**Kick-off: radio-controlled whale shark for the pool**

Our toy range has nothing for the water. Shops want a remote-controlled whale shark that swims at the surface, sways its tail and sprays water from its back. We plan 100,000 a year.

**What it must do**
- Swim at 0.4 m/s or more, and turn on the spot.
- Obey our existing 2.4 GHz handset at 30 m.
- Spray at least 0.5 m high, lit blue. Pool grit must not block the jet.
- Run for 0.35 h per charge on a 3.7 V rechargeable supply, drawing about 4 W. Charging is done outside the toy with our USB lead, which takes a two-pole XH plug.
- Float upright with the spray opening clear of the water, and right itself when a child turns it over.
- The tail must bend freely, through at least a quarter circle to either side.

**Size and mass**
- It ships with its tail straight in a tray of 400 x 180 x 110 mm.
- At most 210 g dry.

**Handling and safety**
- Children will pick it up by any fin, full of water. The tail must stay together under 20 N sideways on the middle of the tail fin.
- It lives in chlorinated pool water. A leak at the outer skin must not end its life.
- Nothing may turn when the toy is out of the water. In the water, whatever drives it must not hurt a finger.
- Toy safety rules apply: the battery opens only with a tool, and its screws stay with the cover.

**How we make it**
We are a plastic toy moulder with hand assembly. Our moulds take two slides at most. The assembly benches have screwdrivers, soldering irons, glue, potting resin and small hand presses, but no welding.

**Design reasoning**

**What moves it**

The obvious idea is to let the tail do the swimming. For 0.4 m/s it would beat about twice a second, so a small motor would need a reduction of about 70:1, a crank through a seal and a second means of steering. The tail load rules it out. 20 N on the middle of the tail fin acts about 178 mm behind the first joint, which is 3.6 N m. A 0.7 mN m motor behind 70:1 gives 0.05 N m, so a child's hand would strip the gears unless I add a clutch.

I use two propellers, one under each pectoral fin, 66 mm apart. Running them in opposite directions turns the toy on the spot, with no rudder. The tail carries no drive and no wires, and sways as the head yaws.

Each propeller sits directly on the 1 mm shaft of an 8.5 x 20 mm coreless motor. Free speed is 17,500 rpm. Stalled, 1.6 mN m reaches the propeller after the shaft seal takes about 0.15. At half speed that leaves 1.75/2 - 0.15 = 0.7 mN m, so I size the propeller for 8,700 rpm: 16 mm across, three blades, 11 mm pitch. The pitch speed is 11 x 8,700/60 = 1.6 m/s, which leaves much room for slip. I estimate 0.45 m/s for the toy with open rings round the propellers. The grilles that keep fingers out cover a fifth of each propeller's disc. If they take a fifth of the thrust, the speed, which goes with its root, falls to 0.45 x √0.8 = 0.40 m/s.

**Let the head flood**

A watertight head needs a seal more than 300 mm long round the shell, and one leak ends the toy. It also floats too well: the head encloses roughly 300 cm³, against a toy of about 175 g, so it would ride high unless I added ballast beyond the 210 g limit.

So the shell floods, and only what must stay dry is sealed: three motor pods, the board's casing and the cell compartment. Wires cross those walls in epoxy. Each shaft passes a greased two-lip seal.

Floating becomes a matter of placing foam and weight. A foam float fills the top of the head, and small ones sit in tail rings 1 and 4. Three steel pins of 8 x 20 mm lie low, at 7.8 g each. Foam above and steel below right the toy. A groove along the float's crown lets air out of the snout as the head fills; trapped air there would push the stern down.

**Seven loose hinges**

A one-piece rubber tail has no joints to come apart, but its stiffness resists the small water forces that should move it. Three rigid segments at 30° each would reach a quarter circle, but the first gap would have to open 24 x tan 30° = 14 mm at the flank. I choose six rings and a tail fin on seven upright hinges, with 20 to 25° a side at each, 150° in all.

Rings 1 to 4 have pegs of 4 to 4.2 mm that snap 1.0 to 1.5 mm deep into the piece ahead, so they need no hardware. Rings 5 and 6 are too small to go oval for a snap, so they and the tail fin turn on 2 mm stainless pins.

The stops set the load. With a hinge at its stop, the piece levers against the flank ahead. The fifth hinge is 66 mm ahead of the load and its lever is only about 7.3 mm: 20 x 66/7.3 = 180 N, or 90 N per tongue. Across the pin hole there are 2 x 1.3 x 1.6 = 4.2 mm² of ABS, so about 22 MPa. That is only the mean: at the hole's edge the notch at least doubles it, to 44 MPa or more, and ABS yields at about 40. ABS is ductile, so a single pull should only stretch the hole's edge a little, but repeated pulls may crack it. A test must show whether the pinned tongues of rings 5 and 6 need more material round their holes. Whether the snap pegs stay in depends on friction too, and needs a pull test.

**Spray and light**

A third motor of the same kind stands shaft down, with its impeller below the waterline so that it primes itself. At 10,000 rpm the impeller's vanes, 11.1 mm across, run at 5.8 m/s at their tips, worth about 0.17 bar. A 0.5 m jet needs 0.05 bar at the nozzle, which leaves room for losses. Water enters through 37 holes of 0.5 mm in the belly. The gaps round the impeller are 0.6 to 0.7 mm and the jet is 1.5 mm, so what passes the strainer passes both; through 1 mm holes a grain could wedge beside the impeller. Together the holes have 37 x 0.196 = 7.3 mm², four times the jet's 1.8 mm², so they hardly throttle the pump. The nozzle is clear polycarbonate, and a blue LED beside it shines up into its tip.

**Power, radio and cut-off**

One 400 mAh lithium polymer cell holds 1.48 Wh, which at 4 W is 0.37 h. That covers both propellers, at 0.5 A each, but the pump only in short bursts. With all three motors running the toy draws about 5.7 W, and the cell lasts 0.26 h. A stalled motor draws 3.7 V/4 ohm = 0.93 A, within its 1 A plug, and all three draw 2.8 A, within the cell plug's 3 A. A freshly charged cell gives 4.2 V, which makes it 1.05 A and 3.15 A, slightly over both ratings, so the controller stops a jammed motor after half a second.

Water blocks 2.4 GHz, so the aerial rises into the hollow dorsal fin with about 19 mm bare. A quarter wave is 31 mm, more than the fin's height allows, so range needs a trial. Two stainless pins in the belly sense water and are the only switch.

The cell's cover has two captive M2 screws in brass inserts. A silicone ring of 1.5 mm cord is squeezed to 1.2 mm between cover and belly, so sealing does not depend on how hard a parent turns the screws. The cell's socket hangs on a flying lead that lifts out of the pocket.

**Making it**

At 100,000 a year, the shells, fins, rings, frames and pods are injection moulded in ABS, mostly with walls of 1.2 to 1.6 mm and 0.6 to 1° of draft. The impeller is acetal and the propellers are polypropylene, which tolerates being pressed onto a shaft. Most pieces come from two-plate moulds. The rings and the cell cover need two slides, our limit. Where mould halves shut on each other along tall edges, I lean those edges 3° so that they don't scrape. The head float is foam expanded in a mould, and the two ring floats are die cut. The sensor pins are headed from wire. Motors, shaft seals, connectors, screws, hinge pins and trim weights are bought.

**Order of work**

1. Seal and motor go into each pod, and its cap is glued and potted.
2. Each propeller drive is clamped between its fin and a slotted guard by two screws. The propeller is pushed on, and a grille is glued to the rear of the guard's ring.
3. The belly takes inserts, sensor pins, weights, main frame, hinge frame, pump and fins.
4. The board goes in and is plugged up. Motor plugs have two poles, the pump's three and the signal plug four, so unlike leads can't be swapped. The lid is glued on and the wire trough filled.
5. The head float goes in, and six screws from below close the shells.
6. The tail goes on from the front: four snapped rings, then the pinned pieces. The cell comes last.

Only the cell and its cover's seal are meant to be changed. Pods and board casing are glued shut, the price of keeping them dry.

**Check against the brief**

- Tray 400 x 180 x 110 mm: met, at about 362 x 162 x 95 mm over tail, fins and guards.
- 210 g: 175 g estimated, perhaps 10 g more; to be weighed.
- 0.4 m/s and turning on the spot: to be tested with the grilles on; the estimate of 0.40 m/s leaves no margin.
- Radio at 30 m: to be tested, with a short aerial.
- 0.5 m spray, lit blue: to be tested. Grit that passes the strainer's 0.5 mm holes passes the impeller and the jet. Whether fine dirt clogs the strainer itself is to be tested too.
- 0.35 h at about 4 W: 0.37 h calculated with short bursts of spray, but missed at 0.26 h if it sprays all the time. Either the controller must ration the spray or the cell must grow. The margin is thin for an ageing cell; to be tested.
- XH charging plug: met.
- Floating and righting: to be tested. I estimate only 9 to 15 g of reserve buoyancy, the stern about 6° low and the nozzle 6 to 8 mm clear. If the toy does come out 10 g heavier, that can use up the reserve, and it needs more foam. With the tail hanging free it may list about 4°.
- Quarter-circle tail: met, 150° a side.
- 20 N on the tail: to be tested, above all on the pinned tongues. Lifting by a fin: to be tested.
- Chlorinated pool water: to be tested, above all on the rubber shaft seals and the brass inserts, which get wet.
- Leak at the outer skin: met for the shells, which flood by design; missed at the battery cover, where a leak reaches the cell, though not the board. A soaked lithium cell can also catch fire when charged. Cell and plug need a watertight silicone boot inside the pocket, which must grow for it; how the toy then floats has to be worked out. A parent opens the boot for every charge, so whether it closes tight again round the flying lead is to be tested.
- Stop out of the water: provided by the sensor pins; to be tested, also with wet film between them.
- Fingers: through an open ring a finger could reach the blades in the water. Stalled, a tip pushes with 1.6/8 = 0.2 N. The grille aft leaves gaps of at most 3.4 mm, and a child's finger is more than 5 mm thick. To be tested.
- Battery cover: met, with a screwdriver needed and captive screws.

I haven't yet put the cell's boot into the model that follows, and it can't be released without it.

design.py (build123d, millimetres) builds the pieces and their assembly, and ends with product, the parts list, where each made piece names the folder of its shop programs. Its other words: bodies: what moves as one, the first standing still; joins: how the copies of a body hold; joints: a tree, each at 0 in the pose drawn; holds_by: the pair that keeps a setting, or hand, or load; flexible: thin and springy; stops: copies that meet at the end of a range; cables: drawn only; order: each copy with the way it comes from, and how far; show: about six seconds of the product at work; in_place: wound, tied or threaded where it sits; yearly: how many are made in a year; spec: the ratings, loads, sizes and flows of such a product; drives: what moves each axis; balances: it walks, flies, swims or balances. Part 1 of 3:

FILE: design.py
"""Radio-controlled whale shark: a flooded head with two propellers and a spray pump, and a tail on seven free hinges.

The pieces of the head share one frame: x aft from the snout, y to starboard, z up from the tail's centre line.
Each tail ring has its origin on its front hinge. The pieces of a drive have theirs on the motor's face, z along the shaft.
"""

import math
from bisect import bisect
from functools import cache
from itertools import accumulate

from build123d import *


STAND = 37.5  # centre line above the floor
WALL, THIN = 1.6, 1.2
DRAFT, CORE_DRAFT = 1.0, 0.6
SHUT_OFF = 3  # lean of the edges along which a mould's halves shut on each other
LEAD_IN, FIT, PRESS, LIGHT_PRESS = 0.3, 0.1, 0.05, 0.015
SIDES = (1, -1)

# Head. Rows: x, half width at the seam, top, bottom, fullness above, fullness below, height of the ridges
SEAM = -10
KEEL, BELLY_END = -29, 153.9  # flat of the belly, and its square tip
TIP_Y, TIP_SWEEP, TIP_T = 4.5, 30, 2.4  # the tip's corners are swept forward, clear of the first ring
HEAD = (
    (0, 3, -9, -12, 2.4, 2.2, 0),
    (0.4, 8, -7.5, -12.7, 2.6, 2.1, 0),
    (1.5, 13, -5.9, -13.5, 2.8, 2.0, 0),
    (4, 18.5, -4.1, -15, 2.9, 2.0, 0),
    (8, 22.5, -2.2, -17, 3.0, 2.0, 0),
    (14, 24.8, 0.2, -19.8, 3.0, 2.0, 0),
    (24, 25.6, 4, -24, 2.9, 2.0, 0),
    (36, 26, 8.5, -28.5, 2.8, 2.15, 0),
    (50, 27, 13.7, -30.8, 2.6, 2.45, 0),
    (70, 29.2, 20.3, -30.8, 2.4, 2.6, 0.1),
    (92, 30.4, 25.3, -30.8, 2.2, 2.7, 0.4),
    (115, 29, 26.6, -30.5, 2.1, 2.9, 0.7),
    (135, 26.2, 26.4, -29, 2.05, 3.0, 0.8),
    (158, 22.8, 25.6, -26.2, 2.05, 2.8, 0.8),
)
ARCH_STEPS = 28
BACK_RIDGES, RING_RIDGES = (4, 10), (10,)  # steps of the outline, counted from the flank, that carry a ridge
EYE_X, EYE_Z, EYE_D, EYE_RISE = 21, -4, 3, 0.2  # on the round flank the dome comes out taller than wide
MOUTH_GAP, MOUTH_L = 1.1, 9
GILLS_X, GILL_W, GILL_Y, GILL_TOP = (63, 68, 73), 1.2, 23, -14.5
NAPE = ((142.5, 14), (144.5, 12.3), (146.7, 9.6), (150, 7.3), (152.6, 4.9), (154.6, 1))  # the back's rear edge ends in a land along this line
CHIN_VENTS_X, CHIN_VENT_W = (24, 27.5, 31), 5

# Upright fins. Rows: z, leading edge, trailing edge, half thickness
DORSAL = ((22.5, 93, 151, 9), (26.5, 101, 150.5, 6.4), (31, 108, 150, 5.1), (37, 116, 149, 4.4), (43, 125, 146.5, 3.6), (46, 131, 144.5, 2.7),
          (47.6, 135.5, 142.5, 1.6), (48.1, 138, 141, 0.6))
DORSAL_BLEND = 4
DORSAL_ROOM = ((21, 96, 146, 7.6), (26, 104, 146, 4.9), (31, 111.5, 145.5, 3.5), (37, 119.5, 144, 2.8), (42, 127, 142, 2.1), (44.5, 132, 140, 1.3))
SECOND_DORSAL = ((9.3, 7.6, 24.8, 1.5), (13, 8.3, 24, 1.4), (17, 11, 23.2, 1.2), (20.5, 15, 22.3, 1.0), (22.2, 18, 21.4, 0.8), (22.7, 19.2, 20.8, 0.5))
ANAL = ((-22.5, 16.8, 19, 0.5), (-22, 15.6, 19.5, 0.8), (-19.7, 12.4, 20.2, 1.0), (-16, 9, 21, 1.2), (-9, 7.6, 22.5, 1.5))
CAUDAL = (
    (-29.5, 28, 31.5, 0.5), (-28.5, 25, 33.5, 0.9), (-26, 21.3, 35, 1.3), (-22, 17, 35.4, 1.6), (-15, 11.8, 34.3, 1.9), (-8, 7.8, 31.8, 2.0),
    (0, 5.6, 30.1, 2.0), (7, 5.6, 32.6, 2.0), (14, 9, 37.8, 1.8), (22, 15.6, 44.7, 1.5), (30, 24, 51.2, 1.3), (39, 34.7, 58.5, 1.1),
    (46.5, 45, 64.5, 1.0), (53, 55.6, 69.2, 0.9), (56, 61.5, 69.8, 0.8), (57.7, 66, 68.6, 0.5),
)  # the upper lobe stands out of the water, so it is thin
CAUDAL_ROOT = ((4.7, 3.0, 6.3), (9, 2.3, 6.0), (14, 1.4, 5.5))  # x, half width, half height

# Side fins. Rows: distance from the middle, leading edge, trailing edge, thickness
PECTORAL = (
    (21, 80.4, 127.4, 4.4), (30, 80.8, 127.2, 5.2), (38, 83.3, 125.8, 5.6), (47, 87.3, 122.6, 5.4), (55, 92, 122, 4.9), (63, 98.8, 124.5, 4.1),
    (71, 107.8, 129, 3.1), (76, 116, 132, 2.4), (79, 122.5, 133, 1.9), (80.4, 127, 132, 1.4), (80.8, 129, 131, 1.0),
)
PECTORAL_ROOM = ((20.3, 83, 125, 3.0), (30, 83, 124.5, 3.6), (38, 85.6, 123, 4.0), (47, 89.7, 119.8, 3.8), (55, 94.5, 119.2, 3.3),
                 (63, 101.6, 121, 2.5), (70, 110, 124, 1.5), (73.5, 118, 124, 0.6))
FIN_Y, FIN_Z, FIN_DROOP = 30, -15.5, 5  # a line of the pectoral fin's flat underside, and its slope
ROOT_X, ROOT_Y, ROOT_SUNK = (79.8, 130.4), 18.8, 0.3  # the block that closes the flank at the fin's root, and rests on the belly at both ends
LEAD_X, LEAD_WAY = 89, (4.5, 3)  # notch for the motor's leads
PELVIC = ((8, 6.2, 15.5, 2.8), (12, 6.2, 15.5, 2.8), (16, 6.3, 17, 2.4), (20, 9, 19.8, 2.0), (22.4, 14, 21.5, 1.6), (23.2, 18, 20.8, 1.1))
PELVIC_Y, PELVIC_Z, PELVIC_DROOP = 10, -16.4, 32
PELVIC_TAB, ANAL_TAB = ((8.5, 12.4), (13, 11.7)), ((12, 0), (18, 0))
PELVIC_TAB_Z, ANAL_TAB_Z = (-17.3, -13.5), (-14, -9.5)

# Propeller guard. Rows: x, half width, depth below its top
DRIVE_Y, DRIVE_Z, MOTOR_X = 33, -26.5, 117
GUARD_TOP, GUARD_WALL = -14.3, 1.3
GUARD = ((84, 1.5, 4), (84.5, 4, 7), (86, 6.3, 10.6), (90, 8.5, 15.8), (96, 10.1, 20.2), (104, 11.4, 22.6), (111, 12, 23.2), (120.4, 12, 23.2))
# Inlet slits: three points of an arc, and the height up to which each is cut.
INLETS = (((90.5, 28.8), (89.8, 33.6), (95.2, 38.6), -23), ((94.7, 27.3), (94.1, 31.4), (101.5, 37), -27), ((99, 26.6), (98.3, 29.8), (104.6, 33.6), -28),
          ((103.1, 26.3), (102.7, 28), (104.3, 29.8), -29))
INLET_W = 1.9
SIDE_INLET_X, SIDE_INLET_TOP, KEEL_BAR = 117.4, -21, 7.2  # two more slits just ahead of the propeller
LIP_SHIFT, LIP_Z = (-1.2, 0.8), -26.6  # a land in place of a feather edge
COWL_BORE, COWL_END = 18.2, 127.2
GRILLE_T, GRILLE_BAR, GRILLE_RING, GRILLE_SPIGOT, GRILLE_SPOKES = 1.4, 0.8, 4.5, 1, 4  # its gaps are too narrow for a child's finger
GUARD_SCREW_X, GUARD_SCREW_Y, GUARD_SEAT, SCALLOP_W = 111.5, 8.9, -18.5, 4.1
CRADLES_X, CRADLE_W = (107.2, 115.5), 6
SCOOP = ((83, 40), (83, 28), (90, 22.8), (102, 20.3), (129.2, 20.3), (129.2, 40))  # hollow in the belly for the guard

# Tail. Rows as for the head
TAIL = (
    (135, 25.8, 23.6, -29, 2.0, 3.2, 0.6), (149, 24.4, 23.2, -27.2, 2.0, 3.2, 0.6), (170, 21.4, 22.3, -24.6, 2.0, 3.2, 0.5),
    (187, 18.2, 21, -21.8, 2.1, 3.0, 0.2), (209, 14.2, 16.5, -17.2, 2.2, 2.9, 0), (232, 11, 12.9, -13.6, 2.3, 2.8, 0),
    (261, 7.8, 9.2, -9.9, 2.5, 2.8, 0), (276, 6.6, 7.7, -8.3, 2.7, 2.9, 0), (292, 5.6, 6.7, -7, 3.0, 3.0, 0), (302, 5, 6.1, -6.3, 3.0, 3.0, 0),
)
RING_WALLS = (1.6, 1.6, 1.5, 1.4, 1.3, 1.3)
HINGE_X = tuple(accumulate((149, 38, 22, 23, 29, 15, 16)))
SWING = (24, 21, 20, 20, 20, 20, 25)  # to each side
POSE = (20, 20, 3, 5, 14, 2, 6)
# The wavy edges at each hinge: where the piece ahead ends on the back and on the flank, the gaps to the next piece there, and how pointed the two waves are
EDGES = ((5.5, -14, 4.5, 9, 7, 3.4), (5, -6.5, 3.4, 6.5, 2.8, 3.2), (6, -3, 3.8, 5, 1.6, 1.8), (5, -2.2, 2.8, 3.9, 1.7, 1.8),
         (4.2, -2.8, 2.2, 2.7, 1.3, 1.3), (3.8, -0.8, 2, 2.3, 1.3, 1.3), (3.4, 2.7, 1.3, 2, 1.3, 1.3))
CRESTS = (1, 0.95, 1, 1, 1, 0.84, 1)  # the waves are full at this share of the height, which leaves a lip behind each hole
KEEL_CRESTS, CREST_LEAD = (0.92, 0.92, 0.92, 0.92, 0.92, 0.77, 0.92), 0.03  # the same underneath, and a little sooner behind the gap
PEG_D = (4.2, 4.2, 4.2, 4.0, 2.0, 2.0, 2.0)
PEG_GRIP, PEG_RAMP = (1.5, 1.3, 1.2, 1.0), 0.45  # depth in the hole, and how much of it is ramped at the front
LIP_LAND, RAMP_ANGLE = 0.9, 33  # the rest of the lead-in is on the lip behind the hole
PEG_PLAY, END_PLAY, RUBBING = 0.4, 0.2, 0.03
TONGUE_T = (2.8, 2.6, 2.5, 2.5, 1.6, 1.6)
TONGUE_RIM = (0.8, 0.7, 0.7, 0.6, 1.4, 1.4, 1.1)
HEEL_SLOPE = 0.5  # the thinnest tongues thicken toward their roots
# The last rings are too small to give, so they and the tail fin turn on pins, sunk under the back
RING_PINS = {4: (-9.7, 18), 5: (-8.1, 15)}  # hinge: lower end, length
PIN_PLAY, KNURL_D, KNURL_L, KNURL_TEETH = 0.2, 2.09, 2, 12
TAIL_PIN_Z, TAIL_PIN_L = -6.2, 12
PIN_WELL_D, PIN_WELL_DEPTH = 3.6, 1
# Stops: each ring's front edge butts against the piece ahead, on upright ribs in the head and on level gussets inside the flanks of rings 1 to 4
STOP_T, STOP_RIBS = 2, (2.6, 1, 0.8, 0.8)  # how far they stand in from the flanks of rings 1 to 4
STOP_X, STOP_Z, STOP_TURN = (123, 130), -1, 12  # in the head: their fronts in back and belly, the upper ones' end, the turn of their faces

# Tapping screws 2 mm, and their bosses
SCREW_D, HEAD_D, HEAD_H = 2, 3.8, 1.66
PILOT_D, CLEAR_D, WELL_D, BOSS_D, EAR_D, EAR_T = 1.6, 2.3, 4.4, 4.0, 6, 1.5
SHORT, MEDIUM, LONG, TIP_ROOM = 5, 6, 8, 0.7
SHELL_SCREWS = tuple((x, y * s, z) for x, y, z in ((18, 13, -8.5), (54, 20.5, -3), (126, 13, 10)) for s in SIDES)  # z: where the shells meet
SOCKET_DEPTH = 1.2
FIN_SCREWS_X, FIN_SCREW_Y, FIN_SEAT, FIN_EAR_T = (97, 117), 15.4, -14.5, 2.5
DRAIN_AT, DRAIN_D = (112.2, 6), 2.5

# Cell compartment
POCKET_X, POCKET_L, POCKET_W, POCKET_R = 66.5, 41, 23, 2.5
COVER_SEAT, COVER_FLOOR, POCKET_ROOF = -26, -27.2, -17.4
CORD_D, GLAND, GLAND_Z = 1.5, 1.2, (-25.2, -23.2)  # the silicone ring is squeezed by a fifth between the cover's spigot and the belly
SPIGOT_T, SPIGOT_TOP, SEAL_LIP = 1.2, -22.4, 0.6  # the spigot stands outside the pocket, clear of the cell; its lip keeps the ring on
COVER_RIM, COVER_PLAY = 4, 0.2
TAB_L, TAB_W, TAB_T, NAIL_ROOM = 12, 2.5, 1.4, 16  # the cover is pulled by a tab at each side, over a flat in the belly
COVER_SCREWS_X, COVER_EAR_D = (39.3, 93.7), 6.4
GATE_ROOM = 0.5  # the belly stands so much further off the tips of the cover's ears, where its gate is cut
COVER_SCREW_L, COVER_THREAD, NECK_D = 7, 2.6, 1.4  # M2, necked between head and thread
RETAINER_D, RETAINER_BORE, RETAINER_T = 4, 1.6, 0.4  # a washer snapped over the thread keeps each screw in the cover
INSERT_D, INSERT_L = 3, 3
CELL, CELL_X = (27, 20, 9), 71.8  # 902025 pouch with its protection board
CELL_STOP_W, CELL_STOP = 8, 3
PAIR_X, PAIR_BACK = 50.2, 3  # the cell's plug and socket lie loose ahead of it, on leads that let them out of the pocket

# Main frame and board
DECK = POCKET_ROOF + WALL
TUB_X, TUB_W, TUB_TOP, TUB_R = (39.8, 82.6), 32.4, 1.7, 2.5
FLOOR_R, BILGE_R = 0.7, 1.3  # where floor and walls meet, inside and outside
DAM_X, TROUGH_L, TROUGH_FLOOR = 77.6, 2.2, -3
COMB_W, RESIN_SUNK = 26, 0.3  # frame and lid shut round each wire on both sides of the trough
FEED_X, FEED_PITCH, FEED_HOLE, FEED_D, FEED_SPIGOT = 50.4, 2.54, 1.0, 4.8, 0.8  # the cell's lead is potted in a well in the frame's floor
TUB_SCREW = (70, 19.5)
BOARD_X, BOARD_L, BOARD_W, BOARD_T, BOARD_Z, BOARD_R = 59.5, 35, 28, 1.0, -10.2, 1.5
BOARD_SCREW, BOARD_HOLE = (57, 11), 2.2
# Connectors: width, depth, height, pitch, length of the mated pair from the socket's floor
XH, ZH = (7.4, 5.75, 7, 2.5, 9.8), (4.5, 3.5, 4.5, 1.5, 6)  # JST XH and ZH with two poles
ZH_PIN, ZH_HOLE, ZH_AHEAD = 0.5, 0.73, 0.45  # its pins stand ahead of its middle
SOCKETS_X = 71.5
LANES = {"port motor": -11, "pump": -5.5, "sensor": 2.5, "lamp": 5.5, "starboard motor": 11}
# Unlike leads have unlike plugs: the pump's third pole is empty, and the lamp's wires take the last two poles of the sensor's plug.
POLES = {"port motor": 2, "pump": 3, "sensor": 4, "starboard motor": 2}
AERIAL_AT, AERIAL_HOLE, AERIAL_LANE = (44.5, -11), 0.6, -8.8
WIRE_D, WIRE_SEAT, WIRE_Z = 1.0, 1.04, 0.3

# Drives: 8520 coreless motor in a sealed pod
MOTOR_D, MOTOR_L, SHAFT_D, SHAFT_L = 8.5, 20, 1.0, 8
SEAL_D, SEAL_L, SEAL_GRIP = 4, 2, 0.08  # lip seal 1 x 4 x 2; its lips are this much smaller than the shaft
HUB_BORE = 0.97  # pushed on the plain shaft
POD_D, POD_BORE, POD_NOSE_D, POD_CAP, POTTING_D = 11.2, 8.6, 6, 1.5, 4
CRUSH_RIBS, CRUSH_W, CRUSH_L = 6, 0.6, 12  # they grip the motor
LUG_Z, LUG_W, LUG_H = (-15.3, -4.7), 1.6, 1.2
HUB_D, HUB_Z, HUB_L = 3.4, 4, 5.6
PROP_D, PROP_PITCH, BLADE_T, BLADE_W, BLADES = 16, 11, 1.0, 6, 3
IMPELLER_D, IMPELLER_H, VANES = 11.5, 4, 6

# Pump
NOZZLE_X, NOZZLE_HOLE = 92, 3.4
PUMP_X, PUMP_Z, CHAMBER_D, CHANNEL_W = 104, -9.2, 13, 3.2  # z of the motor's face
PUMP_BASE, PUMP_PLUG, PUMP_SOCKET, PUMP_SCREW_Y, INTAKE_D = -18.4, 0.6, 8, 10.6, 6.4
RISER_TOP, RISER_D, RISER_BORE = 12, 4.6, 2.4
JET_D, JET_TOP, NOZZLE_BASE = 1.5, 24.3, 8
STRAINER_D, STRAINER_PITCH = 0.5, 1  # what passes these holes passes the impeller and the jet
LAMP_TILT, LAMP_AIM, LAMP_BACK = 30, 23.3, 12  # the lamp points at this height on the jet's axis, from so far back
LAMP_D, LEG_PITCH, LEG_W, LEG_L = 3, 2.54, 0.5, 4
SLEEVE_D, SLEEVE_L = 1.8, 6.5
PIN_AT, PIN_D, PIN_L, PIN_COLLAR = (97.5, 8), 1.5, 5.2, (3, 2.4, 3.2)  # water sensor; its collar: across, from, to
CUP_D, CUP_TOP = 4, -21.4  # the pin's solder joint is potted in this cup

# Hinge frame and floats
TOWER_X, TOWER_W, TOWER_FOOT, TOWER_SCREW, ARM_SEAT = (123, 138), 16, -19.1, (134, 11), 21.4
ARM_W, ARM_T = 8.2, 2
STUD, STUD_PLAY, WEB_T, WEB_R = (4, 7, 3), 0.3, 1.1, 0.8  # the frame's head stands between two webs in the dorsal fin
AERIAL_X, AERIAL_TOP = 132, 41
# Closed-cell foam placed high and weights placed low: the toy floats with its nozzle out of the water, and rights itself from any side.
# The first ring's float lies close to its hinge and the fourth's carries only the tail's end, so that a bent tail hardly heels the toy.
HEAD_FLOAT_X, HEAD_FLOAT_Z, FOAM_DRAFT = (58, 122), (TUB_TOP + THIN, 22.5), 2
FLOAT_WINDOWS = ((97.5, 25, 14.6), (NOZZLE_X, 10, 26))  # for the pump and the lamp: middle, length, width
VENT_R, VENT_DEPTH = 5, 3  # a round groove along the float's crown lets the air out of the snout as the head floods
RING_1_FLOAT, RING_4_FLOAT = (3, 12, -8, 17.5), (10, 12, -8, 7.3)  # front, thickness, lower edge, upper edge
WEIGHT_X, WEIGHT_Y, WEIGHT_Z, WEIGHT_D, WEIGHT_L = 114.5, 4.1, -22.9, 8, 20  # two steel pins, trapped under the hinge frame
SADDLES_X, SADDLE_W, SADDLE_TOP = (118.5, 130), 17, -25.2
NOSE_WEIGHT, NOSE_SADDLE_Y, KEEPER_L = (28.5, -18.5), 6, 5  # a third lies across the snout, under a rib of the back
FLOAT_SQUEEZE = 0.3


def tan(degrees):
    return math.tan(math.radians(degrees))


@cache
def even(rows, count):
    """Rows at even steps, on smooth curves that pass through the given ones and never overshoot them."""
    steps = [math.hypot(b[0] - a[0], max(abs(v - u) for u, v in zip(a[1:4], b[1:4]))) for a, b in zip(rows, rows[1:])]
    rates = [[(v - u) / h for u, v in zip(a, b)] for a, b, h in zip(rows, rows[1:], steps)]
    slopes = [rates[0], *([2 * p * q / (p + q) if p * q > 0 else 0 for p, q in zip(a, b)] for a, b in zip(rates, rates[1:])), rates[-1]]
    run, out = [0, *accumulate(steps)], []
    for i in range(count):
        s = run[-1] * i / (count - 1)
        k = min(bisect(run, s), len(steps)) - 1
        h, t = steps[k], (s - run[k]) / steps[k]
        out.append(tuple((1 + 2 * t) * (1 - t) ** 2 * a + t * (1 - t) ** 2 * h * p + t * t * (3 - 2 * t) * b + t * t * (t - 1) * h * q
                         for a, b, p, q in zip(rows[k], rows[k + 1], slopes[k], slopes[k + 1])))
    return tuple(out)


def row_at(rows, x):
    """The sizes of a lofted body at x."""
    fine = even(rows, 400)
    k = min(max(bisect(fine, (x,)), 1), len(fine) - 1)
    a, b = fine[k - 1], fine[k]
    t = min(max((x - a[0]) / (b[0] - a[0]), 0), 1)
    return tuple(u + t * (v - u) for u, v in zip(a, b))


def inset(rows, wall, ways, stations):
    """The rows of the room inside a body: each size moves in by the wall, measured square to the surface."""
    ball = [(wall * math.sin(k * math.pi / 24), wall * math.cos(k * math.pi / 24)) for k in range(-12, 13)]
    out = []
    for x in stations:
        row = list(row_at(rows, x))
        for i, way in enumerate(ways, 1):
            row[i] = way * min(way * row_at(rows, x + along)[i] - across for along, across in ball)
        out.append((x, *row[1:]))
    return tuple(out)


def arch(centre, across, up, power, ridges=(), ridge=0, skew=0, steps=ARCH_STEPS):
    """Half an outline, from centre + across over centre + up to centre - across. Power 2 is an ellipse; it leans in for draft."""
    centre, across, up = Vector(centre), Vector(across), Vector(up)
    half, high = across.length, up.length
    lean = min(tan(2 * DRAFT) * high, half / 2)
    fine = []
    for k in range(401):
        c, rise = math.cos(k * math.pi / 400), math.sin(k * math.pi / 400) ** (2 / power) if 0 < k < 400 else 0
        side = math.copysign(abs(c) ** (2 / power), c)
        fine.append(complex((half - lean * rise) * side, high * rise * (1 + skew * side)))
    run = [0, *accumulate(abs(b - a) for a, b in zip(fine, fine[1:]))]
    points = []
    for k in range(steps + 1):
        i = min(bisect(run, run[-1] * k / steps), 400) - 1
        way = (fine[i + 1] - fine[i]) / abs(fine[i + 1] - fine[i])
        p = fine[i] + way * (run[-1] * k / steps - run[i]) - 1j * way * ridge * (min(k, steps - k) in ridges)
        points.append(centre + across * (p.real / half) + up * (p.imag / high))
    ends = [(up * way - across * (lean / half)).normalized() * (run[-1] / steps) for way in (1, -1)]
    return Edge.make_spline(points, ends, parameters=list(range(steps + 1)), scale=False)


def closed(edge):
    """The face between an arch and its chord."""
    return Face(Wire([edge, Edge.make_line(edge @ 1, edge @ 0)]))


def foil(z, front, rear, half):
    """A level section of an upright fin, thickest ahead of its middle."""
    turns = [(k + 0.5) * math.pi / 12 for k in range(5, 29)]
    points = [((front + rear - (rear - front) * math.cos(t)) / 2, half * math.sin(t) * (1 + 0.25 * math.cos(t)), z) for t in turns]
    return Face(Wire([Edge.make_spline(points, periodic=True, parameters=list(range(25)))]))


@cache
def upright_fin(rows, count=16):
    with BuildPart() as fin:
        loft([foil(*row) for row in even(rows, count)])
    return fin.part


@cache
def hull(side, wall=0):
    """The head above (1) or below (-1) the seam; with a wall, the room inside it."""
    rows, base = HEAD, SEAM
    if wall:
        stations = [wall + x for x in (0.3, 0.8, 1.8, 4, 8, 14, 23, 35, 49, 69, 91, 114, 134)] + [HEAD[-1][0] - 1]
        rows, base = inset(HEAD, wall, (1, 1, -1), stations), SEAM - side
    with BuildPart() as body:
        loft([closed(arch((x, 0, base), (0, half, 0), (0, 0, top - base), above, BACK_RIDGES, ridge) if side > 0 else
                     arch((x, 0, base), (0, half, 0), (0, 0, bottom - base), below, steps=18))
              for x, half, top, bottom, above, below, ridge in even(rows, 44)])
    return body.part


@cache
def tail_body(ring, wall=0):
    """The length of the tail that a ring (0 to 5) is cut from; with a wall, the room inside it."""
    start, end = HINGE_X[ring] + EDGES[ring][1] - wall, HINGE_X[ring + 1] + EDGES[ring + 1][0] + 1 + wall
    stations = [start + (end - start) * k / 5 for k in range(6)]
    sections = []
    for x, half, top, bottom, above, below, ridge in inset(TAIL, wall, (1, 1, -1), stations):
        centre = (x - HINGE_X[ring], 0, 0)
        steps = ARCH_STEPS if ring == 0 else 14
        sections.append(Face(Wire([arch(centre, (0, half, 0), (0, 0, top), above, RING_RIDGES, ridge * (ring == 0), steps=steps),
                                   arch(centre, (0, -half, 0), (0, 0, bottom), below, steps=steps)])))
    with BuildPart() as body:
        loft(sections)
    return body.part


def edge_x(hinge, z, behind=False):
    """How far aft of a hinge the piece ahead ends at height z, or the piece behind begins."""
    back, flank, back_gap, flank_gap, *points = EDGES[hinge]
    if behind:
        back, flank = back + back_gap, flank + flank_gap
    on_head = hinge == 0 and not behind
    top, bottom = row_at(HEAD if on_head else TAIL, HINGE_X[hinge] + back)[2:4]
    waist = SEAM if on_head else 0
    rise = (z - waist) / ((top if z > waist else bottom) - waist)
    crest, power = (CRESTS[hinge], points[behind]) if z > waist else (KEEL_CRESTS[hinge] - CREST_LEAD * behind, points[1] + 1.1)
    t = min(rise / crest, 1) ** power
    return flank + (back - flank) * (0.15 * rise + 0.85 * t * t * (3 - 2 * t))


def edge_points(hinge, behind=False):
    """Points (x, z) of a wavy edge, from below."""
    high = 0.5 - row_at(TAIL, HINGE_X[hinge])[3]
    return [(edge_x(hinge, high * k / 18, behind), high * k / 18) for k in range(-18, 19)]


@cache
def past_edge(hinge, behind=False):
    """All that lies aft of the edge of the piece ahead of a hinge, or forward of the edge of the piece behind it."""
    points, far = edge_points(hinge, behind), -80 if behind else 80
    with BuildPart() as space:
        with BuildSketch(Plane.XZ):
            with BuildLine():
                Spline(points)
                Polyline(points[-1], (points[-1][0], 80), (far, 80), (far, -80), (points[0][0], -80), points[0])
            make_face()
        extrude(amount=80, both=True)
    return space.part


def sloping(y, z, droop):
    """The plane through (y, z) that falls by droop toward starboard."""
    return Plane((0, y, z), x_dir=(1, 0, 0), z_dir=(0, tan(droop), 1))


FIN_PLANE = sloping(FIN_Y, FIN_Z, FIN_DROOP)
PELVIC_PLANE = sloping(PELVIC_Y, PELVIC_Z, PELVIC_DROOP)


def under_fin(y):
    return FIN_Z - (y - FIN_Y) * tan(FIN_DROOP)


@cache
def side_fin(rows, y0, z0, droop, sunk):
    """A starboard fin, arched over a sloping plane and reaching a little below it."""
    with BuildPart() as fin:
        loft([closed(arch(((front + rear) / 2, y, z0 - (y - y0) * tan(droop) - sunk), ((front - rear) / 2, 0, 0),
                          (0, 0, thick + sunk), 2.7, skew=0.18, steps=24))
              for y, front, rear, thick in even(rows, 20)])
    return fin.part


@cache
def guard_body(wall=0):
    """The starboard propeller guard as a solid; with a wall, the room inside it."""
    rows = inset(GUARD, wall, (1, 1), [GUARD[0][0] + wall + x for x in (0.2, 0.8, 2.3, 6, 12, 20, 28)] + [GUARD[-1][0] - wall]) if wall else GUARD
    with BuildPart() as body:
        loft([closed(arch((x, DRIVE_Y, GUARD_TOP + wall / 4), (0, half, 0), (0, 0, -depth - wall / 4), 2.5, steps=18)) for x, half, depth in even(rows, 18)])
    return body.part


def taper(x, y, z0, z1, d, mode=Mode.ADD, draft=CORE_DRAFT):
    """An upright boss or cored hole, d across at z0, that widens by its draft toward z1."""
    with Locations(Plane((x, y, z0), z_dir=(0, 0, z1 - z0))):
        Cone(d / 2, d / 2 + abs(z1 - z0) * tan(draft), abs(z1 - z0), align=(Align.CENTER, Align.CENTER, Align.MIN), mode=mode)


def bore(x, y, mouth, floor, d, lead_in=LEAD_IN, mode=Mode.SUBTRACT, draft=0):
    """An upright hole from its mouth to its floor, d across at half its depth, with a lead-in."""
    chamfered, lean = [(d / 2 + lead_in, mouth)] if lead_in else [], abs(floor - mouth) / 2 * tan(draft)
    with BuildPart() as hole:
        turned([(0, mouth), *chamfered, (d / 2 + lean, mouth + math.copysign(lead_in, floor - mouth)), (d / 2 - lean, floor), (0, floor)])
    with Locations((x, y, 0)):
        add(hole.part, mode=mode)


def block(x, y, z, mode=Mode.ADD):
    """A box between two values of each of x, y and z."""
    with Locations((sum(x) / 2, sum(y) / 2, sum(z) / 2)):
        Box(*(abs(b - a) for a, b in (x, y, z)), mode=mode)


def pad(x, y, length, width, radius, z0, z1, mode=Mode.ADD, draft=DRAFT):
    """A rounded rectangle about (x, y) at z0, drawn to z1; it narrows by its draft on the way."""
    if draft < 0:
        grown = abs(z1 - z0) * tan(-draft)
        length, width, radius, z0, z1, draft = length + 2 * grown, width + 2 * grown, radius and radius + grown, z1, z0, -draft
    with BuildPart() as body:
        with BuildSketch():
            RectangleRounded(length, width, radius) if radius else Rectangle(length, width)
        extrude(amount=abs(z1 - z0), taper=draft)
    with Locations(Plane((x, y, z0), x_dir=(1, 0, 0), z_dir=(0, 0, z1 - z0))):
        add(body.part, mode=mode)


def slot(start, end, width, z0, z1, mode=Mode.ADD):
    """An upright tab or slot with round ends about two points."""
    middle = [(a + b) / 2 for a, b in zip(start, end)]
    with BuildSketch(Plane.XY.offset(z0)) as outline:
        SlotCenterPoint(middle, end, width)
    extrude(outline.sketch, amount=z1 - z0, mode=mode)


def turned(profile, mode=Mode.ADD):
    """A body of revolution about z from points (radius, z)."""
    with BuildSketch(Plane.XZ) as section:
        with BuildLine():
            Polyline(profile, close=True)
        make_face()
    revolve(section.sketch, Axis.Z, mode=mode)


def to_port(piece):
    with BuildPart() as mirrored:
        add(piece)
        mirror(about=Plane.XZ, mode=Mode.REPLACE)
    return mirrored.part


# Tail


def end_play(side):
    """The tail's weight lies on the lower tongues; the upper ones have play."""
    return RUBBING if side < 0 else END_PLAY


@cache
def seat(hinge, side):
    """How far from the centre line the face lies that a hinge's upper (1) or lower (-1) tongue runs on."""
    x = HINGE_X[hinge] + EDGES[hinge][0]
    if hinge == 0:
        return ARM_SEAT if side > 0 else -row_at(HEAD, x)[3] - TIP_T
    _, half, top, bottom, above, below, _ = row_at(TAIL, x)
    high, power, wall = *((top, above) if side > 0 else (-bottom, below)), RING_WALLS[hinge - 1]
    swept = tongue_width(hinge) / 2 + EDGES[hinge][0] * tan(SWING[hinge])
    under_wall = (high - wall) * (1 - (swept / (half - wall)) ** power) ** (1 / power) + end_play(side) + 0.18
    under_rib = seat(hinge - 1, side) - end_play(side) - TONGUE_T[hinge - 1] - (x - HINGE_X[hinge - 1]) * tan(CORE_DRAFT)
    return min(under_wall - 2 * FIT, under_rib - FIT / 2, high - wall - 2 * FIT)


def rib(start, end, width, level, side, thick=10):
    """A rib along a ring's crown or keel. Its inner face is at level where x is 0; it grows aft, so that the core draws forward."""
    def across(x):
        grown = x * tan(CORE_DRAFT)
        half, inner, outer = width / 2 + grown, side * (level - grown), side * (level + thick - grown)
        return Face(Wire.make_polygon([(x, -half, inner), (x, half, inner), (x, half, outer), (x, -half, outer)]))
    with BuildPart() as body:
        loft([across(start), across(end)], ruled=True)
    return body.part


def tongue_width(hinge):
    return PEG_D[hinge] + 2 * TONGUE_RIM[hinge]


def tongue_level(hinge, side):
    return seat(hinge, side) - end_play(side) - TONGUE_T[hinge]


@cache
def tongue(hinge, side):
    """A tongue with the hole for its pin, or with its peg: both rings go oval as that snaps in."""
    width, level, face = tongue_width(hinge), tongue_level(hinge, side), seat(hinge, side) - end_play(side)
    with BuildPart() as body:
        add(rib(-width, EDGES[hinge][0] + EDGES[hinge][2] + 1, width, level, side, TONGUE_T[hinge]))
        with BuildSketch() as nose:
            with Locations((-width, 0)):
                Rectangle(2 * width, 2 * width)
            Circle(width / 2, mode=Mode.SUBTRACT)
        extrude(nose.sketch, amount=40, both=True, mode=Mode.SUBTRACT)
        if hinge in RING_PINS:
            toe, root = edge_x(hinge, side * face) + width / 2 * tan(SWING[hinge]) + PEG_PLAY, EDGES[hinge][0] + EDGES[hinge][2]
            with BuildSketch(Plane.XZ) as heel:
                with BuildLine():
                    Polyline((toe, side * (face - FIT)), (root, side * (face + (root - toe) * HEEL_SLOPE)), (root, side * (face - FIT)), close=True)
                make_face()
            extrude(heel.sketch, amount=width / 2 - FIT, both=True)
            bore(0, 0, side * (face + FIT), side * (level - FIT), PEG_D[hinge] + PIN_PLAY)
        else:
            radius, root, top = PEG_D[hinge] / 2, face - TONGUE_T[hinge] / 2, seat(hinge, side) + PEG_GRIP[hinge]
            with BuildPart():
                turned([(0, side * root), (radius, side * root), (radius, side * (top - FIT)), (radius - FIT, side * top), (0, side * top)])
                split(bisect_by=Plane((-radius, 0, side * (top - PEG_RAMP)), z_dir=(-tan(RAMP_ANGLE), 0, side)), keep=Keep.BOTTOM)
    return body.part


def lip_ramp(hinge, side, grown=0, depth=1):
    """What is cut from the lip behind a peg's hole, to lead the peg in."""
    start, face, run = (PEG_D[hinge] + PEG_PLAY) / 2 + LIP_LAND - grown, seat(hinge, side), EDGES[hinge][0] - 2
    with BuildPart() as ramp:
        with BuildSketch(Plane.XZ):
            with BuildLine():
                Polyline((start, side * (face - depth)), (start, side * face), (start + run, side * (face + run * tan(RAMP_ANGLE))),
                         (start + run, side * (face - depth)), close=True)
            make_face()
        extrude(amount=tongue_width(hinge) / 2 + THIN + grown, both=True)
    return ramp.part


def thrust_pad(hinge, side):
    """The flat round a peg's hole, inside the piece ahead."""
    return rib(-tongue_width(hinge) / 2 - THIN, EDGES[hinge][0] + 4, tongue_width(hinge) + THIN, seat(hinge, side), side)


def ring_length(ring):
    return HINGE_X[ring + 1] - HINGE_X[ring]


def stop_rib(ring, side):
    """A gusset inside a ring's flank, which rises toward its rear edge."""
    def across(x, high):
        inner = row_at(TAIL, HINGE_X[ring] + x)[1] - RING_WALLS[ring] - high
        half = STOP_T / 2 + (x - end) * tan(DRAFT)
        return Face(Wire.make_polygon([(x, side * y, z) for y, z in ((inner, -half), (inner, half), (inner + 8, half), (inner + 8, -half))]))
    end = ring_length(ring) + EDGES[ring + 1][1] + 1
    with BuildPart() as body:
        loft([across(end - 4 * STOP_RIBS[ring] - 2, -LEAD_IN), across(end, STOP_RIBS[ring] + LEAD_IN)], ruled=True)
    return body.part


@cache
def ring_room(ring, wall):
    with BuildPart() as room:
        add(tail_body(ring, wall))
        for side in SIDES:
            if ring < len(STOP_RIBS):
                add(stop_rib(ring, side), mode=Mode.SUBTRACT)
            add(rib(-20, ring_length(ring) + 12, tongue_width(ring), tongue_level(ring, side), side), mode=Mode.SUBTRACT)
            with Locations((ring_length(ring), 0, 0)):
                add(thrust_pad(ring + 1, side), mode=Mode.SUBTRACT)
    return room.part


def pin_well_floor(hinge):
    return row_at(TAIL, HINGE_X[hinge])[2] - PIN_WELL_DEPTH


@cache
def ring_holes(ring):
    """The holes for the next piece's pegs or pin, and the slots for the small fins."""
    hinge, x = ring + 1, ring_length(ring)
    with BuildPart() as holes:
        if hinge >= len(PEG_GRIP):
            taper(x, 0, pin_well_floor(hinge), pin_well_floor(hinge) + 3, PIN_WELL_D, draft=3 * DRAFT)
        for side in SIDES:
            inner, outer = side * (seat(hinge, side) - 0.5), side * (seat(hinge, side) + 5)
            if hinge in RING_PINS:
                bore(x, 0, outer, inner, PEG_D[hinge] + FIT * (side > 0), 0, Mode.ADD)
            else:
                taper(x, 0, inner, outer, PEG_D[hinge] + PEG_PLAY)
            if ring == 1:
                slot(*((x, y * side) for x, y in PELVIC_TAB), THIN + FIT, -25, PELVIC_TAB_Z[1] + 1)
        if ring == 3:
            slot(*ANAL_TAB, THIN + FIT, -20, ANAL_TAB_Z[1] + 2)
    return holes.part


@cache
def make_ring(ring):
    with BuildPart() as piece:
        add(tail_body(ring))
        if ring == 3:
            add(upright_fin(SECOND_DORSAL))
        add(ring_room(ring, RING_WALLS[ring]), mode=Mode.SUBTRACT)
        add(past_edge(ring, True), mode=Mode.SUBTRACT)
        with Locations((ring_length(ring), 0, 0)):
            add(past_edge(ring + 1), mode=Mode.SUBTRACT)
            if ring + 1 < len(PEG_GRIP):
                add([lip_ramp(ring + 1, side) for side in SIDES], mode=Mode.SUBTRACT)
        add(ring_holes(ring), mode=Mode.SUBTRACT)
        for side in SIDES:
            add(tongue(ring, side))
    return piece.part


def make_ring_1():
    return make_ring(0)


def make_ring_2():
    return make_ring(1)


def make_ring_3():
    return make_ring(2)


def make_ring_4():
    return make_ring(3)


def make_ring_5():
    return make_ring(4)


def make_ring_6():
    return make_ring(5)


def knuckle_faces():
    return [side * (seat(6, side) - end_play(side)) for side in SIDES]


def make_tail_fin():
    with BuildPart() as piece:
        add(upright_fin(CAUDAL, 40))
        loft([Face(Wire([arch((x, 0, 0), (0, 0, high * s), (0, half * s, 0), 2.6, steps=12) for s in SIDES])) for x, half, high in CAUDAL_ROOT])
        top, bottom = knuckle_faces()
        slot((0, 0), (CAUDAL_ROOT[0][0], 0), tongue_width(6), bottom, top)
        bore(0, 0, top, bottom, PEG_D[6] - PRESS)
    return piece.part


def make_tail_pin():
    """Three grooves throw up ridges on its middle third."""
    with BuildPart() as piece:
        Cylinder(PEG_D[6] / 2, TAIL_PIN_L, align=(Align.CENTER, Align.CENTER, Align.MIN))
        chamfer(piece.edges().filter_by(GeomType.CIRCLE), LEAD_IN)
        with BuildSketch(Plane.XY.offset(TAIL_PIN_L / 3)):
            with PolarLocations(PEG_D[6] / 2 - LEAD_IN, 3):
                Circle(LEAD_IN + 0.02)
        extrude(amount=TAIL_PIN_L / 3)
    return piece.part


def make_ring_pin(hinge):
    """Its knurled end holds in the keel of the ring ahead."""
    tooth = KNURL_D - PEG_D[hinge] + FIT / 2
    with BuildPart() as piece:
        Cylinder(PEG_D[hinge] / 2, RING_PINS[hinge][1], align=(Align.CENTER, Align.CENTER, Align.MIN))
        chamfer(piece.edges().filter_by(GeomType.CIRCLE), LEAD_IN)
        with BuildSketch(Plane.XY.offset(LEAD_IN + FIT)):
            with PolarLocations(KNURL_D / 2 - tooth, KNURL_TEETH):
                RegularPolygon(tooth, 4)
        extrude(amount=KNURL_L)
    return piece.part


@cache
def make_starboard_pelvic_fin():
    with BuildPart() as piece:
        add(side_fin(PELVIC, PELVIC_Y, PELVIC_Z, PELVIC_DROOP, 0.3))
        split(bisect_by=PELVIC_PLANE)
        add(tail_body(1), mode=Mode.SUBTRACT)
        slot(*PELVIC_TAB, THIN, *PELVIC_TAB_Z)
    return piece.part


def make_port_pelvic_fin():
    return to_port(make_starboard_pelvic_fin())


def make_anal_fin():
    with BuildPart() as piece:
        add(upright_fin(ANAL))
        add(tail_body(3), mode=Mode.SUBTRACT)
        slot(*ANAL_TAB, THIN, *ANAL_TAB_Z)
    return piece.part


# Head


def pilot(x, y, mouth, way, screw, grip=EAR_T, mode=Mode.SUBTRACT):
    """The blind hole for a tapping screw that comes through grip, into a boss that goes on upward (1) or downward (-1)."""
    bore(x, y, mouth, mouth + way * (screw - grip + TIP_ROOM), PILOT_D, mode=mode, draft=CORE_DRAFT)


def head_stops(front, z, end, root):
    """Two upright ribs, from end to their root in a shell. At full swing the first ring's edge butts against one of them at height z."""
    x = edge_x(0, z, True)
    _, half, top, bottom, above, below, _ = row_at(TAIL, HINGE_X[0] + x)
    depth, power = (top, above) if z > 0 else (bottom, below)
    y = (half - tan(2 * DRAFT) * abs(z)) * (1 - (z / depth) ** power) ** (1 / power)
    corner = Vector(HINGE_X[0], 0, z) + Vector(x, y).rotate(Axis.Z, SWING[0])
    with BuildPart() as ribs:
        pad(front + 10, corner.Y - STOP_T / 4, 20, STOP_T, 0, end, root, draft=-CORE_DRAFT)
        split(bisect_by=Plane(corner, z_dir=(1, tan(STOP_TURN), math.copysign(tan(CORE_DRAFT), end - root))), keep=Keep.BOTTOM)
        mirror(about=Plane.XZ)
    return ribs.part


def dorsal_webs():
    with BuildPart() as webs:
        for side in SIDES:
            x = AERIAL_X + side * (STUD[0] / 2 + STUD_PLAY + WEB_T / 2)
            pad(x, 0, WEB_T, 20, 0, DORSAL_ROOM[0][0] - FIT, DORSAL[-1][0], draft=-CORE_DRAFT)
    return webs.part


def dorsal_pockets():
    """The room in the dorsal fin, with round corners where the webs meet its skin."""
    with BuildPart() as pockets:
        add(upright_fin(DORSAL_ROOM, 10))
        add(dorsal_webs(), mode=Mode.SUBTRACT)
        flanks = pockets.faces().filter_by(GeomType.PLANE).filter_by(lambda face: abs(face.normal_at().X) > 0.9)
        fillet(flanks.edges().filter_by_position(Axis.Z, ARM_TOP, DORSAL[-1][0]), WEB_R)
    return pockets.part


def make_back_shell():
    with BuildPart() as keeper:
        pad(NOSE_WEIGHT[0], 0, KEEPER_L, 1, 0, NOSE_WEIGHT[1] + WEIGHT_D / 2 + 2 * FIT, row_at(HEAD, NOSE_WEIGHT[0])[2] - WALL + LEAD_IN * 4, draft=-CORE_DRAFT)
    with BuildPart() as room:
        add(hull(1, WALL))
        add([keeper.part, head_stops(STOP_X[0], 0, STOP_Z, ARM_SEAT)], mode=Mode.SUBTRACT)
        add(dorsal_webs().split(Plane.XY.offset(ARM_TOP + LEAD_IN)), mode=Mode.SUBTRACT)
        add(dorsal_pockets())
        for x, y, z in SHELL_SCREWS:
            taper(x, y, z, z + 16, BOSS_D, Mode.SUBTRACT)
    ball = (EYE_D ** 2 / 4 + EYE_RISE ** 2) / (2 * EYE_RISE)
    with BuildPart() as piece:
        add(hull(1))
        add(upright_fin(DORSAL))
        fillet(piece.edges(Select.NEW), DORSAL_BLEND)
        for point, normal in hull(1).find_intersection_points(Axis((EYE_X, 0, EYE_Z), (0, 1, 0))):
            with Locations(Plane(point - normal * (ball - EYE_RISE), z_dir=normal)):
                Sphere(ball, arc_size1=45, align=None)
        add(room.part, mode=Mode.SUBTRACT)
        add(keeper.part.split(Plane.XY.offset(SEAM + 1), Keep.BOTTOM))
        with Locations((HINGE_X[0], 0, 0)):
            add(past_edge(0), mode=Mode.SUBTRACT)
        with BuildSketch():
            with BuildLine():
                Spline(NAPE)
                Polyline(NAPE[-1], (NAPE[-1][0], NAPE[0][1]), NAPE[0])
            make_face()
            mirror(about=Plane.XZ)
        extrude(amount=DORSAL[-1][0], dir=(0, 0, 1), mode=Mode.SUBTRACT)
        for x, y, z in SHELL_SCREWS:
            pilot(x, y, z, 1, LONG)
        top = row_at(HEAD, NOZZLE_X)[2]
        taper(NOZZLE_X, 0, top + 1, top - 3, NOZZLE_HOLE, Mode.SUBTRACT)
        taper(NOZZLE_X, 0, top - THIN, top - 3, NOZZLE_HOLE, Mode.SUBTRACT, 30)
    return piece.part


def cover_outline(grown, z, longer=0):
    """The cell cover with its two ears; their seats in the belly are longer."""
    with BuildSketch(Plane.XY.offset(z)) as outline:
        with Locations((POCKET_X, 0)):
            RectangleRounded(POCKET_L + 2 * (COVER_RIM + grown), POCKET_W + 2 * (COVER_RIM + grown), POCKET_R + COVER_RIM + grown)
            SlotCenterToCenter(COVER_SCREWS_X[1] - COVER_SCREWS_X[0] + 2 * longer, COVER_EAR_D + 2 * grown)
    return outline.sketch


def pocket(grown, z0, z1, mode=Mode.ADD, draft=0):
    """The outline of the cell's pocket, grown all round."""
    pad(POCKET_X, 0, POCKET_L + 2 * grown, POCKET_W + 2 * grown, POCKET_R + grown, z0, z1, mode, draft)


def scoop(grown, top):
    """The hollows in the belly's flanks in which the guards lie."""
    with BuildPart() as hollows:
        with BuildSketch(Plane.XY.offset(KEEL - 2)):
            with BuildLine():
                Polyline(SCOOP, close=True)
            make_face()
            if grown:
                offset(amount=grown, kind=Kind.INTERSECTION)
        extrude(amount=top - KEEL + 2, taper=DRAFT)
        mirror(about=Plane.XZ)
    return hollows.part


@cache
def belly_notches():
    """What is cut from the belly's rim: the seats of the fin roots, and the mouth."""
    with BuildPart() as notches:
        pad(sum(ROOT_X) / 2, ROOT_Y + 10 - 0.7, ROOT_X[1] - ROOT_X[0] + 0.9, 20, 0, SEAM + 1, SEAM - 8, draft=SHUT_OFF)
        split(bisect_by=FIN_PLANE)
        mirror(about=Plane.XZ)
        with BuildSketch(Plane.XZ):
            with BuildLine():
                Polyline((-1, SEAM + 1), (-1, SEAM - MOUTH_GAP), (MOUTH_L / 2, SEAM - MOUTH_GAP), (MOUTH_L, SEAM), (MOUTH_L, SEAM + 1), close=True)
            make_face()
        extrude(amount=30, both=True)
    return notches.part


@cache
def belly_slits():
    """The gills, and the vents under the chin."""
    with BuildPart() as slits:
        for x in GILLS_X:
            for side in SIDES:
                pad(x, side * (GILL_Y + 5), GILL_W, 10, 0.5, GILL_TOP, KEEL - 2, draft=-CORE_DRAFT)
        for x in CHIN_VENTS_X:
            pad(x, 0, GILL_W, CHIN_VENT_W, 0.5, row_at(HEAD, x)[3] + 2 * WALL, KEEL - 2, draft=-CORE_DRAFT)
    return slits.part


@cache
def belly_hollows():
    """The seats, wells and holes that are hollowed out of the belly from below."""
    with BuildPart() as hollows:
        extrude(cover_outline(COVER_PLAY, KEEL - 2, GATE_ROOM), amount=COVER_SEAT - KEEL + 2)
        pad(POCKET_X, 0, NAIL_ROOM, 2 * GILL_Y - 1, 0, COVER_SEAT, KEEL - 2, draft=-3 * DRAFT)
        pocket(GLAND_OUT + LEAD_IN, COVER_SEAT, COVER_SEAT + 2 * LEAD_IN, draft=30)
        pocket(GLAND_OUT, COVER_SEAT, GLAND_TOP)
        pocket(0, GLAND_TOP, POCKET_ROOF, draft=DRAFT)
        pad(CELL_X - CELL[0] / 2 - THIN, 0, WALL, CELL_STOP_W, 0, POCKET_ROOF, POCKET_ROOF - CELL_STOP, Mode.SUBTRACT)
        bore(FEED_X, 0, POCKET_ROOF, DECK, FEED_OUT + FIT, 0, Mode.ADD)
        for x in COVER_SCREWS_X:
            bore(x, 0, COVER_SEAT, INSERT_TOP - INSERT_L, CLEAR_D, 0, Mode.ADD)
            bore(x, 0, COVER_SEAT, COVER_SEAT + RETAINER_T + 2 * FIT, WELL_D, 0, Mode.ADD)
        for x, y, z in SHELL_SCREWS:
            taper(x, y, z - EAR_T, KEEL - 2, WELL_D)
            taper(x, y, z, z - EAR_T, CLEAR_D)
        add(scoop(0, FIN_Z + 1.5))
        for side in SIDES:
            taper(DRAIN_AT[0], side * DRAIN_AT[1], KEEL + WALL, KEEL - 2, DRAIN_D)
            bore(PIN_AT[0], side * PIN_AT[1], KEEL - 2, CUP_FLOOR, PIN_D + FIT / 2, 0, Mode.ADD)
        with BuildSketch(Plane.XY.offset(KEEL - 2)):
            with Locations(*((PUMP_X + (i + j / 2) * STRAINER_PITCH, j * STRAINER_PITCH * math.sqrt(3) / 2)
                             for i in range(-3, 4) for j in range(-3, 4) if abs(i + j) <= 3)):
                Circle(STRAINER_D / 2)
        extrude(amount=2 + WALL)
        taper(HINGE_X[0], 0, 0.5 - seat(0, -1), KEEL - 2, PEG_D[0] + PEG_PLAY)
    return hollows.part


# The belly's posts: x, y, top
POSTS = tuple((x, y * side, z) for side in SIDES for x, y, z in ((*TUB_SCREW, DECK), (PUMP_X, PUMP_SCREW_Y, PUMP_BASE), (*TOWER_SCREW, TOWER_FOOT)))
FIN_POSTS = tuple((x, FIN_SCREW_Y * side, FIN_SEAT) for side in SIDES for x in FIN_SCREWS_X)
GLAND_OUT, GLAND_TOP = SPIGOT_T + GLAND, SPIGOT_TOP + 2 * FIT
INSERT_TOP, CUP_FLOOR, FEED_OUT = COVER_SEAT - THIN + COVER_SCREW_L - COVER_THREAD + INSERT_L, KEEL + PIN_COLLAR[1], FEED_D + 2 * THIN


@cache
def belly_holes():
    """The pilot holes and seats that are cored from inside the belly."""
    with BuildPart() as holes:
        for x, y, z in POSTS:
            pilot(x, y, z, -1, MEDIUM, mode=Mode.ADD)
        for x, y, z in FIN_POSTS:
            pilot(x, y, z, -1, LONG, FIN_EAR_T, Mode.ADD)
        for x, y, z in SHELL_SCREWS:
            bore(x, y, z + SOCKET_DEPTH, z, BOSS_D + 2 * FIT, mode=Mode.ADD, draft=DRAFT)
        bore(PUMP_X, 0, KEEL + 2 * WALL, KEEL + WALL, INTAKE_D + 2 * THIN + 2 * FIT, mode=Mode.ADD)
        for x in COVER_SCREWS_X:
            bore(x, 0, INSERT_TOP, INSERT_TOP - INSERT_L, INSERT_D, mode=Mode.ADD)
        for side in SIDES:
            taper(PIN_AT[0], side * PIN_AT[1], CUP_FLOOR, CUP_TOP, CUP_D)
    return holes.part


def saddle(x):
    """A rib across the belly's floor, with round seats for the weights."""
    with BuildPart() as body:
        pad(x, 0, WALL, SADDLE_W, 0, KEEL, SADDLE_TOP)
        with Locations(*(Plane((x, side * WEIGHT_Y, WEIGHT_Z), z_dir=(1, 0, 0)) for side in SIDES)):
            Cylinder((WEIGHT_D + FIT / 2) / 2, 2 * WALL, mode=Mode.SUBTRACT)
    return body.part

def nose_cradle():
    """Two saddles and two end walls for the weight in the snout."""
    x, z = NOSE_WEIGHT
    with BuildPart() as body:
        for side in SIDES:
            pad(x, side * NOSE_SADDLE_Y, WEIGHT_D + 2 * THIN, THIN, 0, z - 1, KEEL, draft=-CORE_DRAFT)
        with Locations(Plane((x, 0, z), z_dir=(0, 1, 0))):
            Cylinder((WEIGHT_D + FIT / 2) / 2, WEIGHT_L, mode=Mode.SUBTRACT)
        for side in SIDES:
            pad(x, side * (WEIGHT_L / 2 + THIN / 2 + 2 * FIT), KEEPER_L, THIN, 0, z + 1, KEEL, draft=-CORE_DRAFT)
    return body.part


def make_belly_shell():
    with BuildPart() as fittings:
        extrude(cover_outline(COVER_PLAY + WALL, KEEL, GATE_ROOM), amount=COVER_SEAT + WALL - KEEL, taper=DRAFT)
        pad(POCKET_X, 0, NAIL_ROOM + 2 * WALL, 2 * (GILL_Y + WALL), 0, KEEL, COVER_SEAT + WALL)
        pocket(GLAND_OUT + WALL, COVER_SEAT, GLAND_TOP + WALL, draft=DRAFT)
        pocket(WALL, GLAND_TOP, DECK, draft=DRAFT)
        add(scoop(WALL, SEAM + 2))
        for x in COVER_SCREWS_X:
            taper(x, 0, INSERT_TOP, COVER_SEAT, 2 * INSERT_D)
        for x, y, z in POSTS + FIN_POSTS:
            taper(x, y, z, KEEL, BOSS_D)
        for x, y, z in SHELL_SCREWS:
            taper(x, y, z + SOCKET_DEPTH, KEEL, WELL_D + 2 * THIN, draft=DRAFT)
        for side in SIDES:
            taper(PIN_AT[0], side * PIN_AT[1], CUP_TOP, KEEL, CUP_D + 2 * THIN)
        add([*(saddle(x) for x in SADDLES_X), nose_cradle(), head_stops(STOP_X[1], SEAM, SEAM + 1, KEEL)])
        taper(PUMP_X, 0, KEEL + 2 * WALL, KEEL, INTAKE_D + 4 * THIN + 2 * FIT)
        with Locations((HINGE_X[0], 0, 0)):
            add(thrust_pad(0, -1))
    with BuildPart() as room:
        add(hull(-1, WALL))
        block((0, HEAD[-1][0]), (-40, 40), (KEEL + WALL, -STAND), Mode.SUBTRACT)
        add(fittings.part, mode=Mode.SUBTRACT)
    with BuildPart() as wells:
        for x, y, z in SHELL_SCREWS:
            taper(x, y, z + SOCKET_DEPTH, SEAM - 1, WELL_D + 2 * THIN, draft=DRAFT)
    with BuildPart() as piece:
        add(hull(-1))
        block((0, HEAD[-1][0]), (-40, 40), (KEEL, -STAND), Mode.SUBTRACT)
        with Locations((HINGE_X[0], 0, 0)):
            add([past_edge(0), lip_ramp(0, -1)], mode=Mode.SUBTRACT)
        split(bisect_by=Plane.YZ.offset(BELLY_END), keep=Keep.BOTTOM)
        for side in SIDES:
            split(bisect_by=Plane((BELLY_END, side * TIP_Y, 0), z_dir=(1, side * tan(TIP_SWEEP), 0)), keep=Keep.BOTTOM)
        add(belly_notches(), mode=Mode.SUBTRACT)
        add(room.part, mode=Mode.SUBTRACT)
        add(wells.part)
        add([belly_slits(), belly_hollows(), belly_holes()], mode=Mode.SUBTRACT)
    return piece.part


def pod_bed(radius):
    """Cuts the seat of the starboard motor pod."""
    with Locations(Plane((MOTOR_X - MOTOR_L / 2, DRIVE_Y, DRIVE_Z), z_dir=(1, 0, 0))):
        Cylinder(radius, MOTOR_L, mode=Mode.SUBTRACT)


def pod_radius(z):
    """The pod is widest at the front of its lug, where its mould parts."""
    return POD_D / 2 - abs(z - LUG_Z[0]) * tan(CORE_DRAFT)


GUARD_SCREWS = tuple((GUARD_SCREW_X, DRIVE_Y + side * GUARD_SCREW_Y) for side in SIDES)


@cache
def make_starboard_fin():
    flank = [(x, row_at(HEAD, x)[1] - ROOT_SUNK) for x in (ROOT_X[0], sum(ROOT_X) / 2, ROOT_X[1])]
    lug_x, lug_l, bed = MOTOR_X + sum(LUG_Z) / 2, LUG_Z[1] - LUG_Z[0], DRIVE_Z + POD_D / 2 - 0.6
    with BuildPart() as piece:
        with BuildSketch(Plane.XY.offset(SEAM - 7)):
            with BuildLine():
                Polyline(flank[0], (ROOT_X[0], ROOT_Y), (ROOT_X[1], ROOT_Y), flank[2])
                ThreePointArc(flank[::-1])
            make_face()
        extrude(amount=7, taper=DRAFT)
        add(side_fin(PECTORAL, FIN_Y, FIN_Z, FIN_DROOP, 0.3))
        split(bisect_by=FIN_PLANE)
        add(side_fin(PECTORAL_ROOM, FIN_Y, FIN_Z, FIN_DROOP, 0.6), mode=Mode.SUBTRACT)
        pad(LEAD_X, ROOT_Y + 1, LEAD_WAY[0], 5, 0, FIN_SEAT - 1, FIN_SEAT - 0.4 + LEAD_WAY[1], Mode.SUBTRACT)
        for x in FIN_SCREWS_X:
            with BuildSketch(Plane.XY.offset(FIN_SEAT)):
                with Locations((x, FIN_SCREW_Y)):
                    Circle(EAR_D / 2)
                    Rectangle(EAR_D, ROOT_Y - FIN_SCREW_Y + 0.5, align=(Align.CENTER, Align.MIN))
                    Circle(CLEAR_D / 2, mode=Mode.SUBTRACT)
            extrude(amount=FIN_EAR_T)
        for x, y in GUARD_SCREWS:
            taper(x, y, GUARD_SEAT, under_fin(y) + row_at(PECTORAL, y)[3] - WALL + 0.2, BOSS_D)
            pilot(x, y, GUARD_SEAT, 1, MEDIUM)
        pad(lug_x, DRIVE_Y, lug_l + 2 * THIN, LUG_W + 2 * THIN, 0.5, bed, SEAM - WALL + 0.1, draft=-CORE_DRAFT)
        pad(lug_x, DRIVE_Y, lug_l + 2 * FIT + 0.1, LUG_W + 2 * FIT, 0, bed, FIN_Z + 2.5, Mode.SUBTRACT, CORE_DRAFT)
        pod_bed(POD_D / 2)
    return piece.part


def make_port_fin():
    return to_port(make_starboard_fin())


@cache
def guard_inlets():
    """The slits through which the propeller draws water."""
    with BuildPart() as inlets:
        lip = [Vector(point) + Vector(LIP_SHIFT) for point in INLETS[0][:3]]
        for *points, top in (*INLETS, (*lip, LIP_Z)):
            with BuildSketch(Plane.XY.offset(-STAND)):
                SlotArc(Edge.make_three_point_arc(*points), INLET_W)
            extrude(amount=top + STAND, taper=CORE_DRAFT)
        for side in SIDES:
            pad(SIDE_INLET_X, DRIVE_Y + side * (KEEL_BAR / 2 + 5), INLET_W, 10, 0.5, SIDE_INLET_TOP, -STAND - 1, draft=-CORE_DRAFT)
    return inlets.part


@cache
def guard_scallops():
    """The hollows and holes for the guard's screws."""
    with BuildPart() as hollows:
        for (x, y), side in zip(GUARD_SCREWS, SIDES):
            pad(x, y + side * 3, SCALLOP_W, SCALLOP_W + 6, SCALLOP_W / 2 - FIT, GUARD_SEAT - EAR_T, -STAND - 2, draft=-CORE_DRAFT)
            taper(x, y, GUARD_SEAT, GUARD_SEAT - EAR_T, CLEAR_D)
    return hollows.part


def cowl_bore():
    with BuildPart() as hole:
        with Locations(Plane((GUARD[-1][0] - GUARD_WALL - 0.4, DRIVE_Y, DRIVE_Z), z_dir=(1, 0, 0))):
            Cone(COWL_BORE / 2 - FIT, COWL_BORE / 2 + FIT, 12, align=(Align.CENTER, Align.CENTER, Align.MIN))
    return hole.part
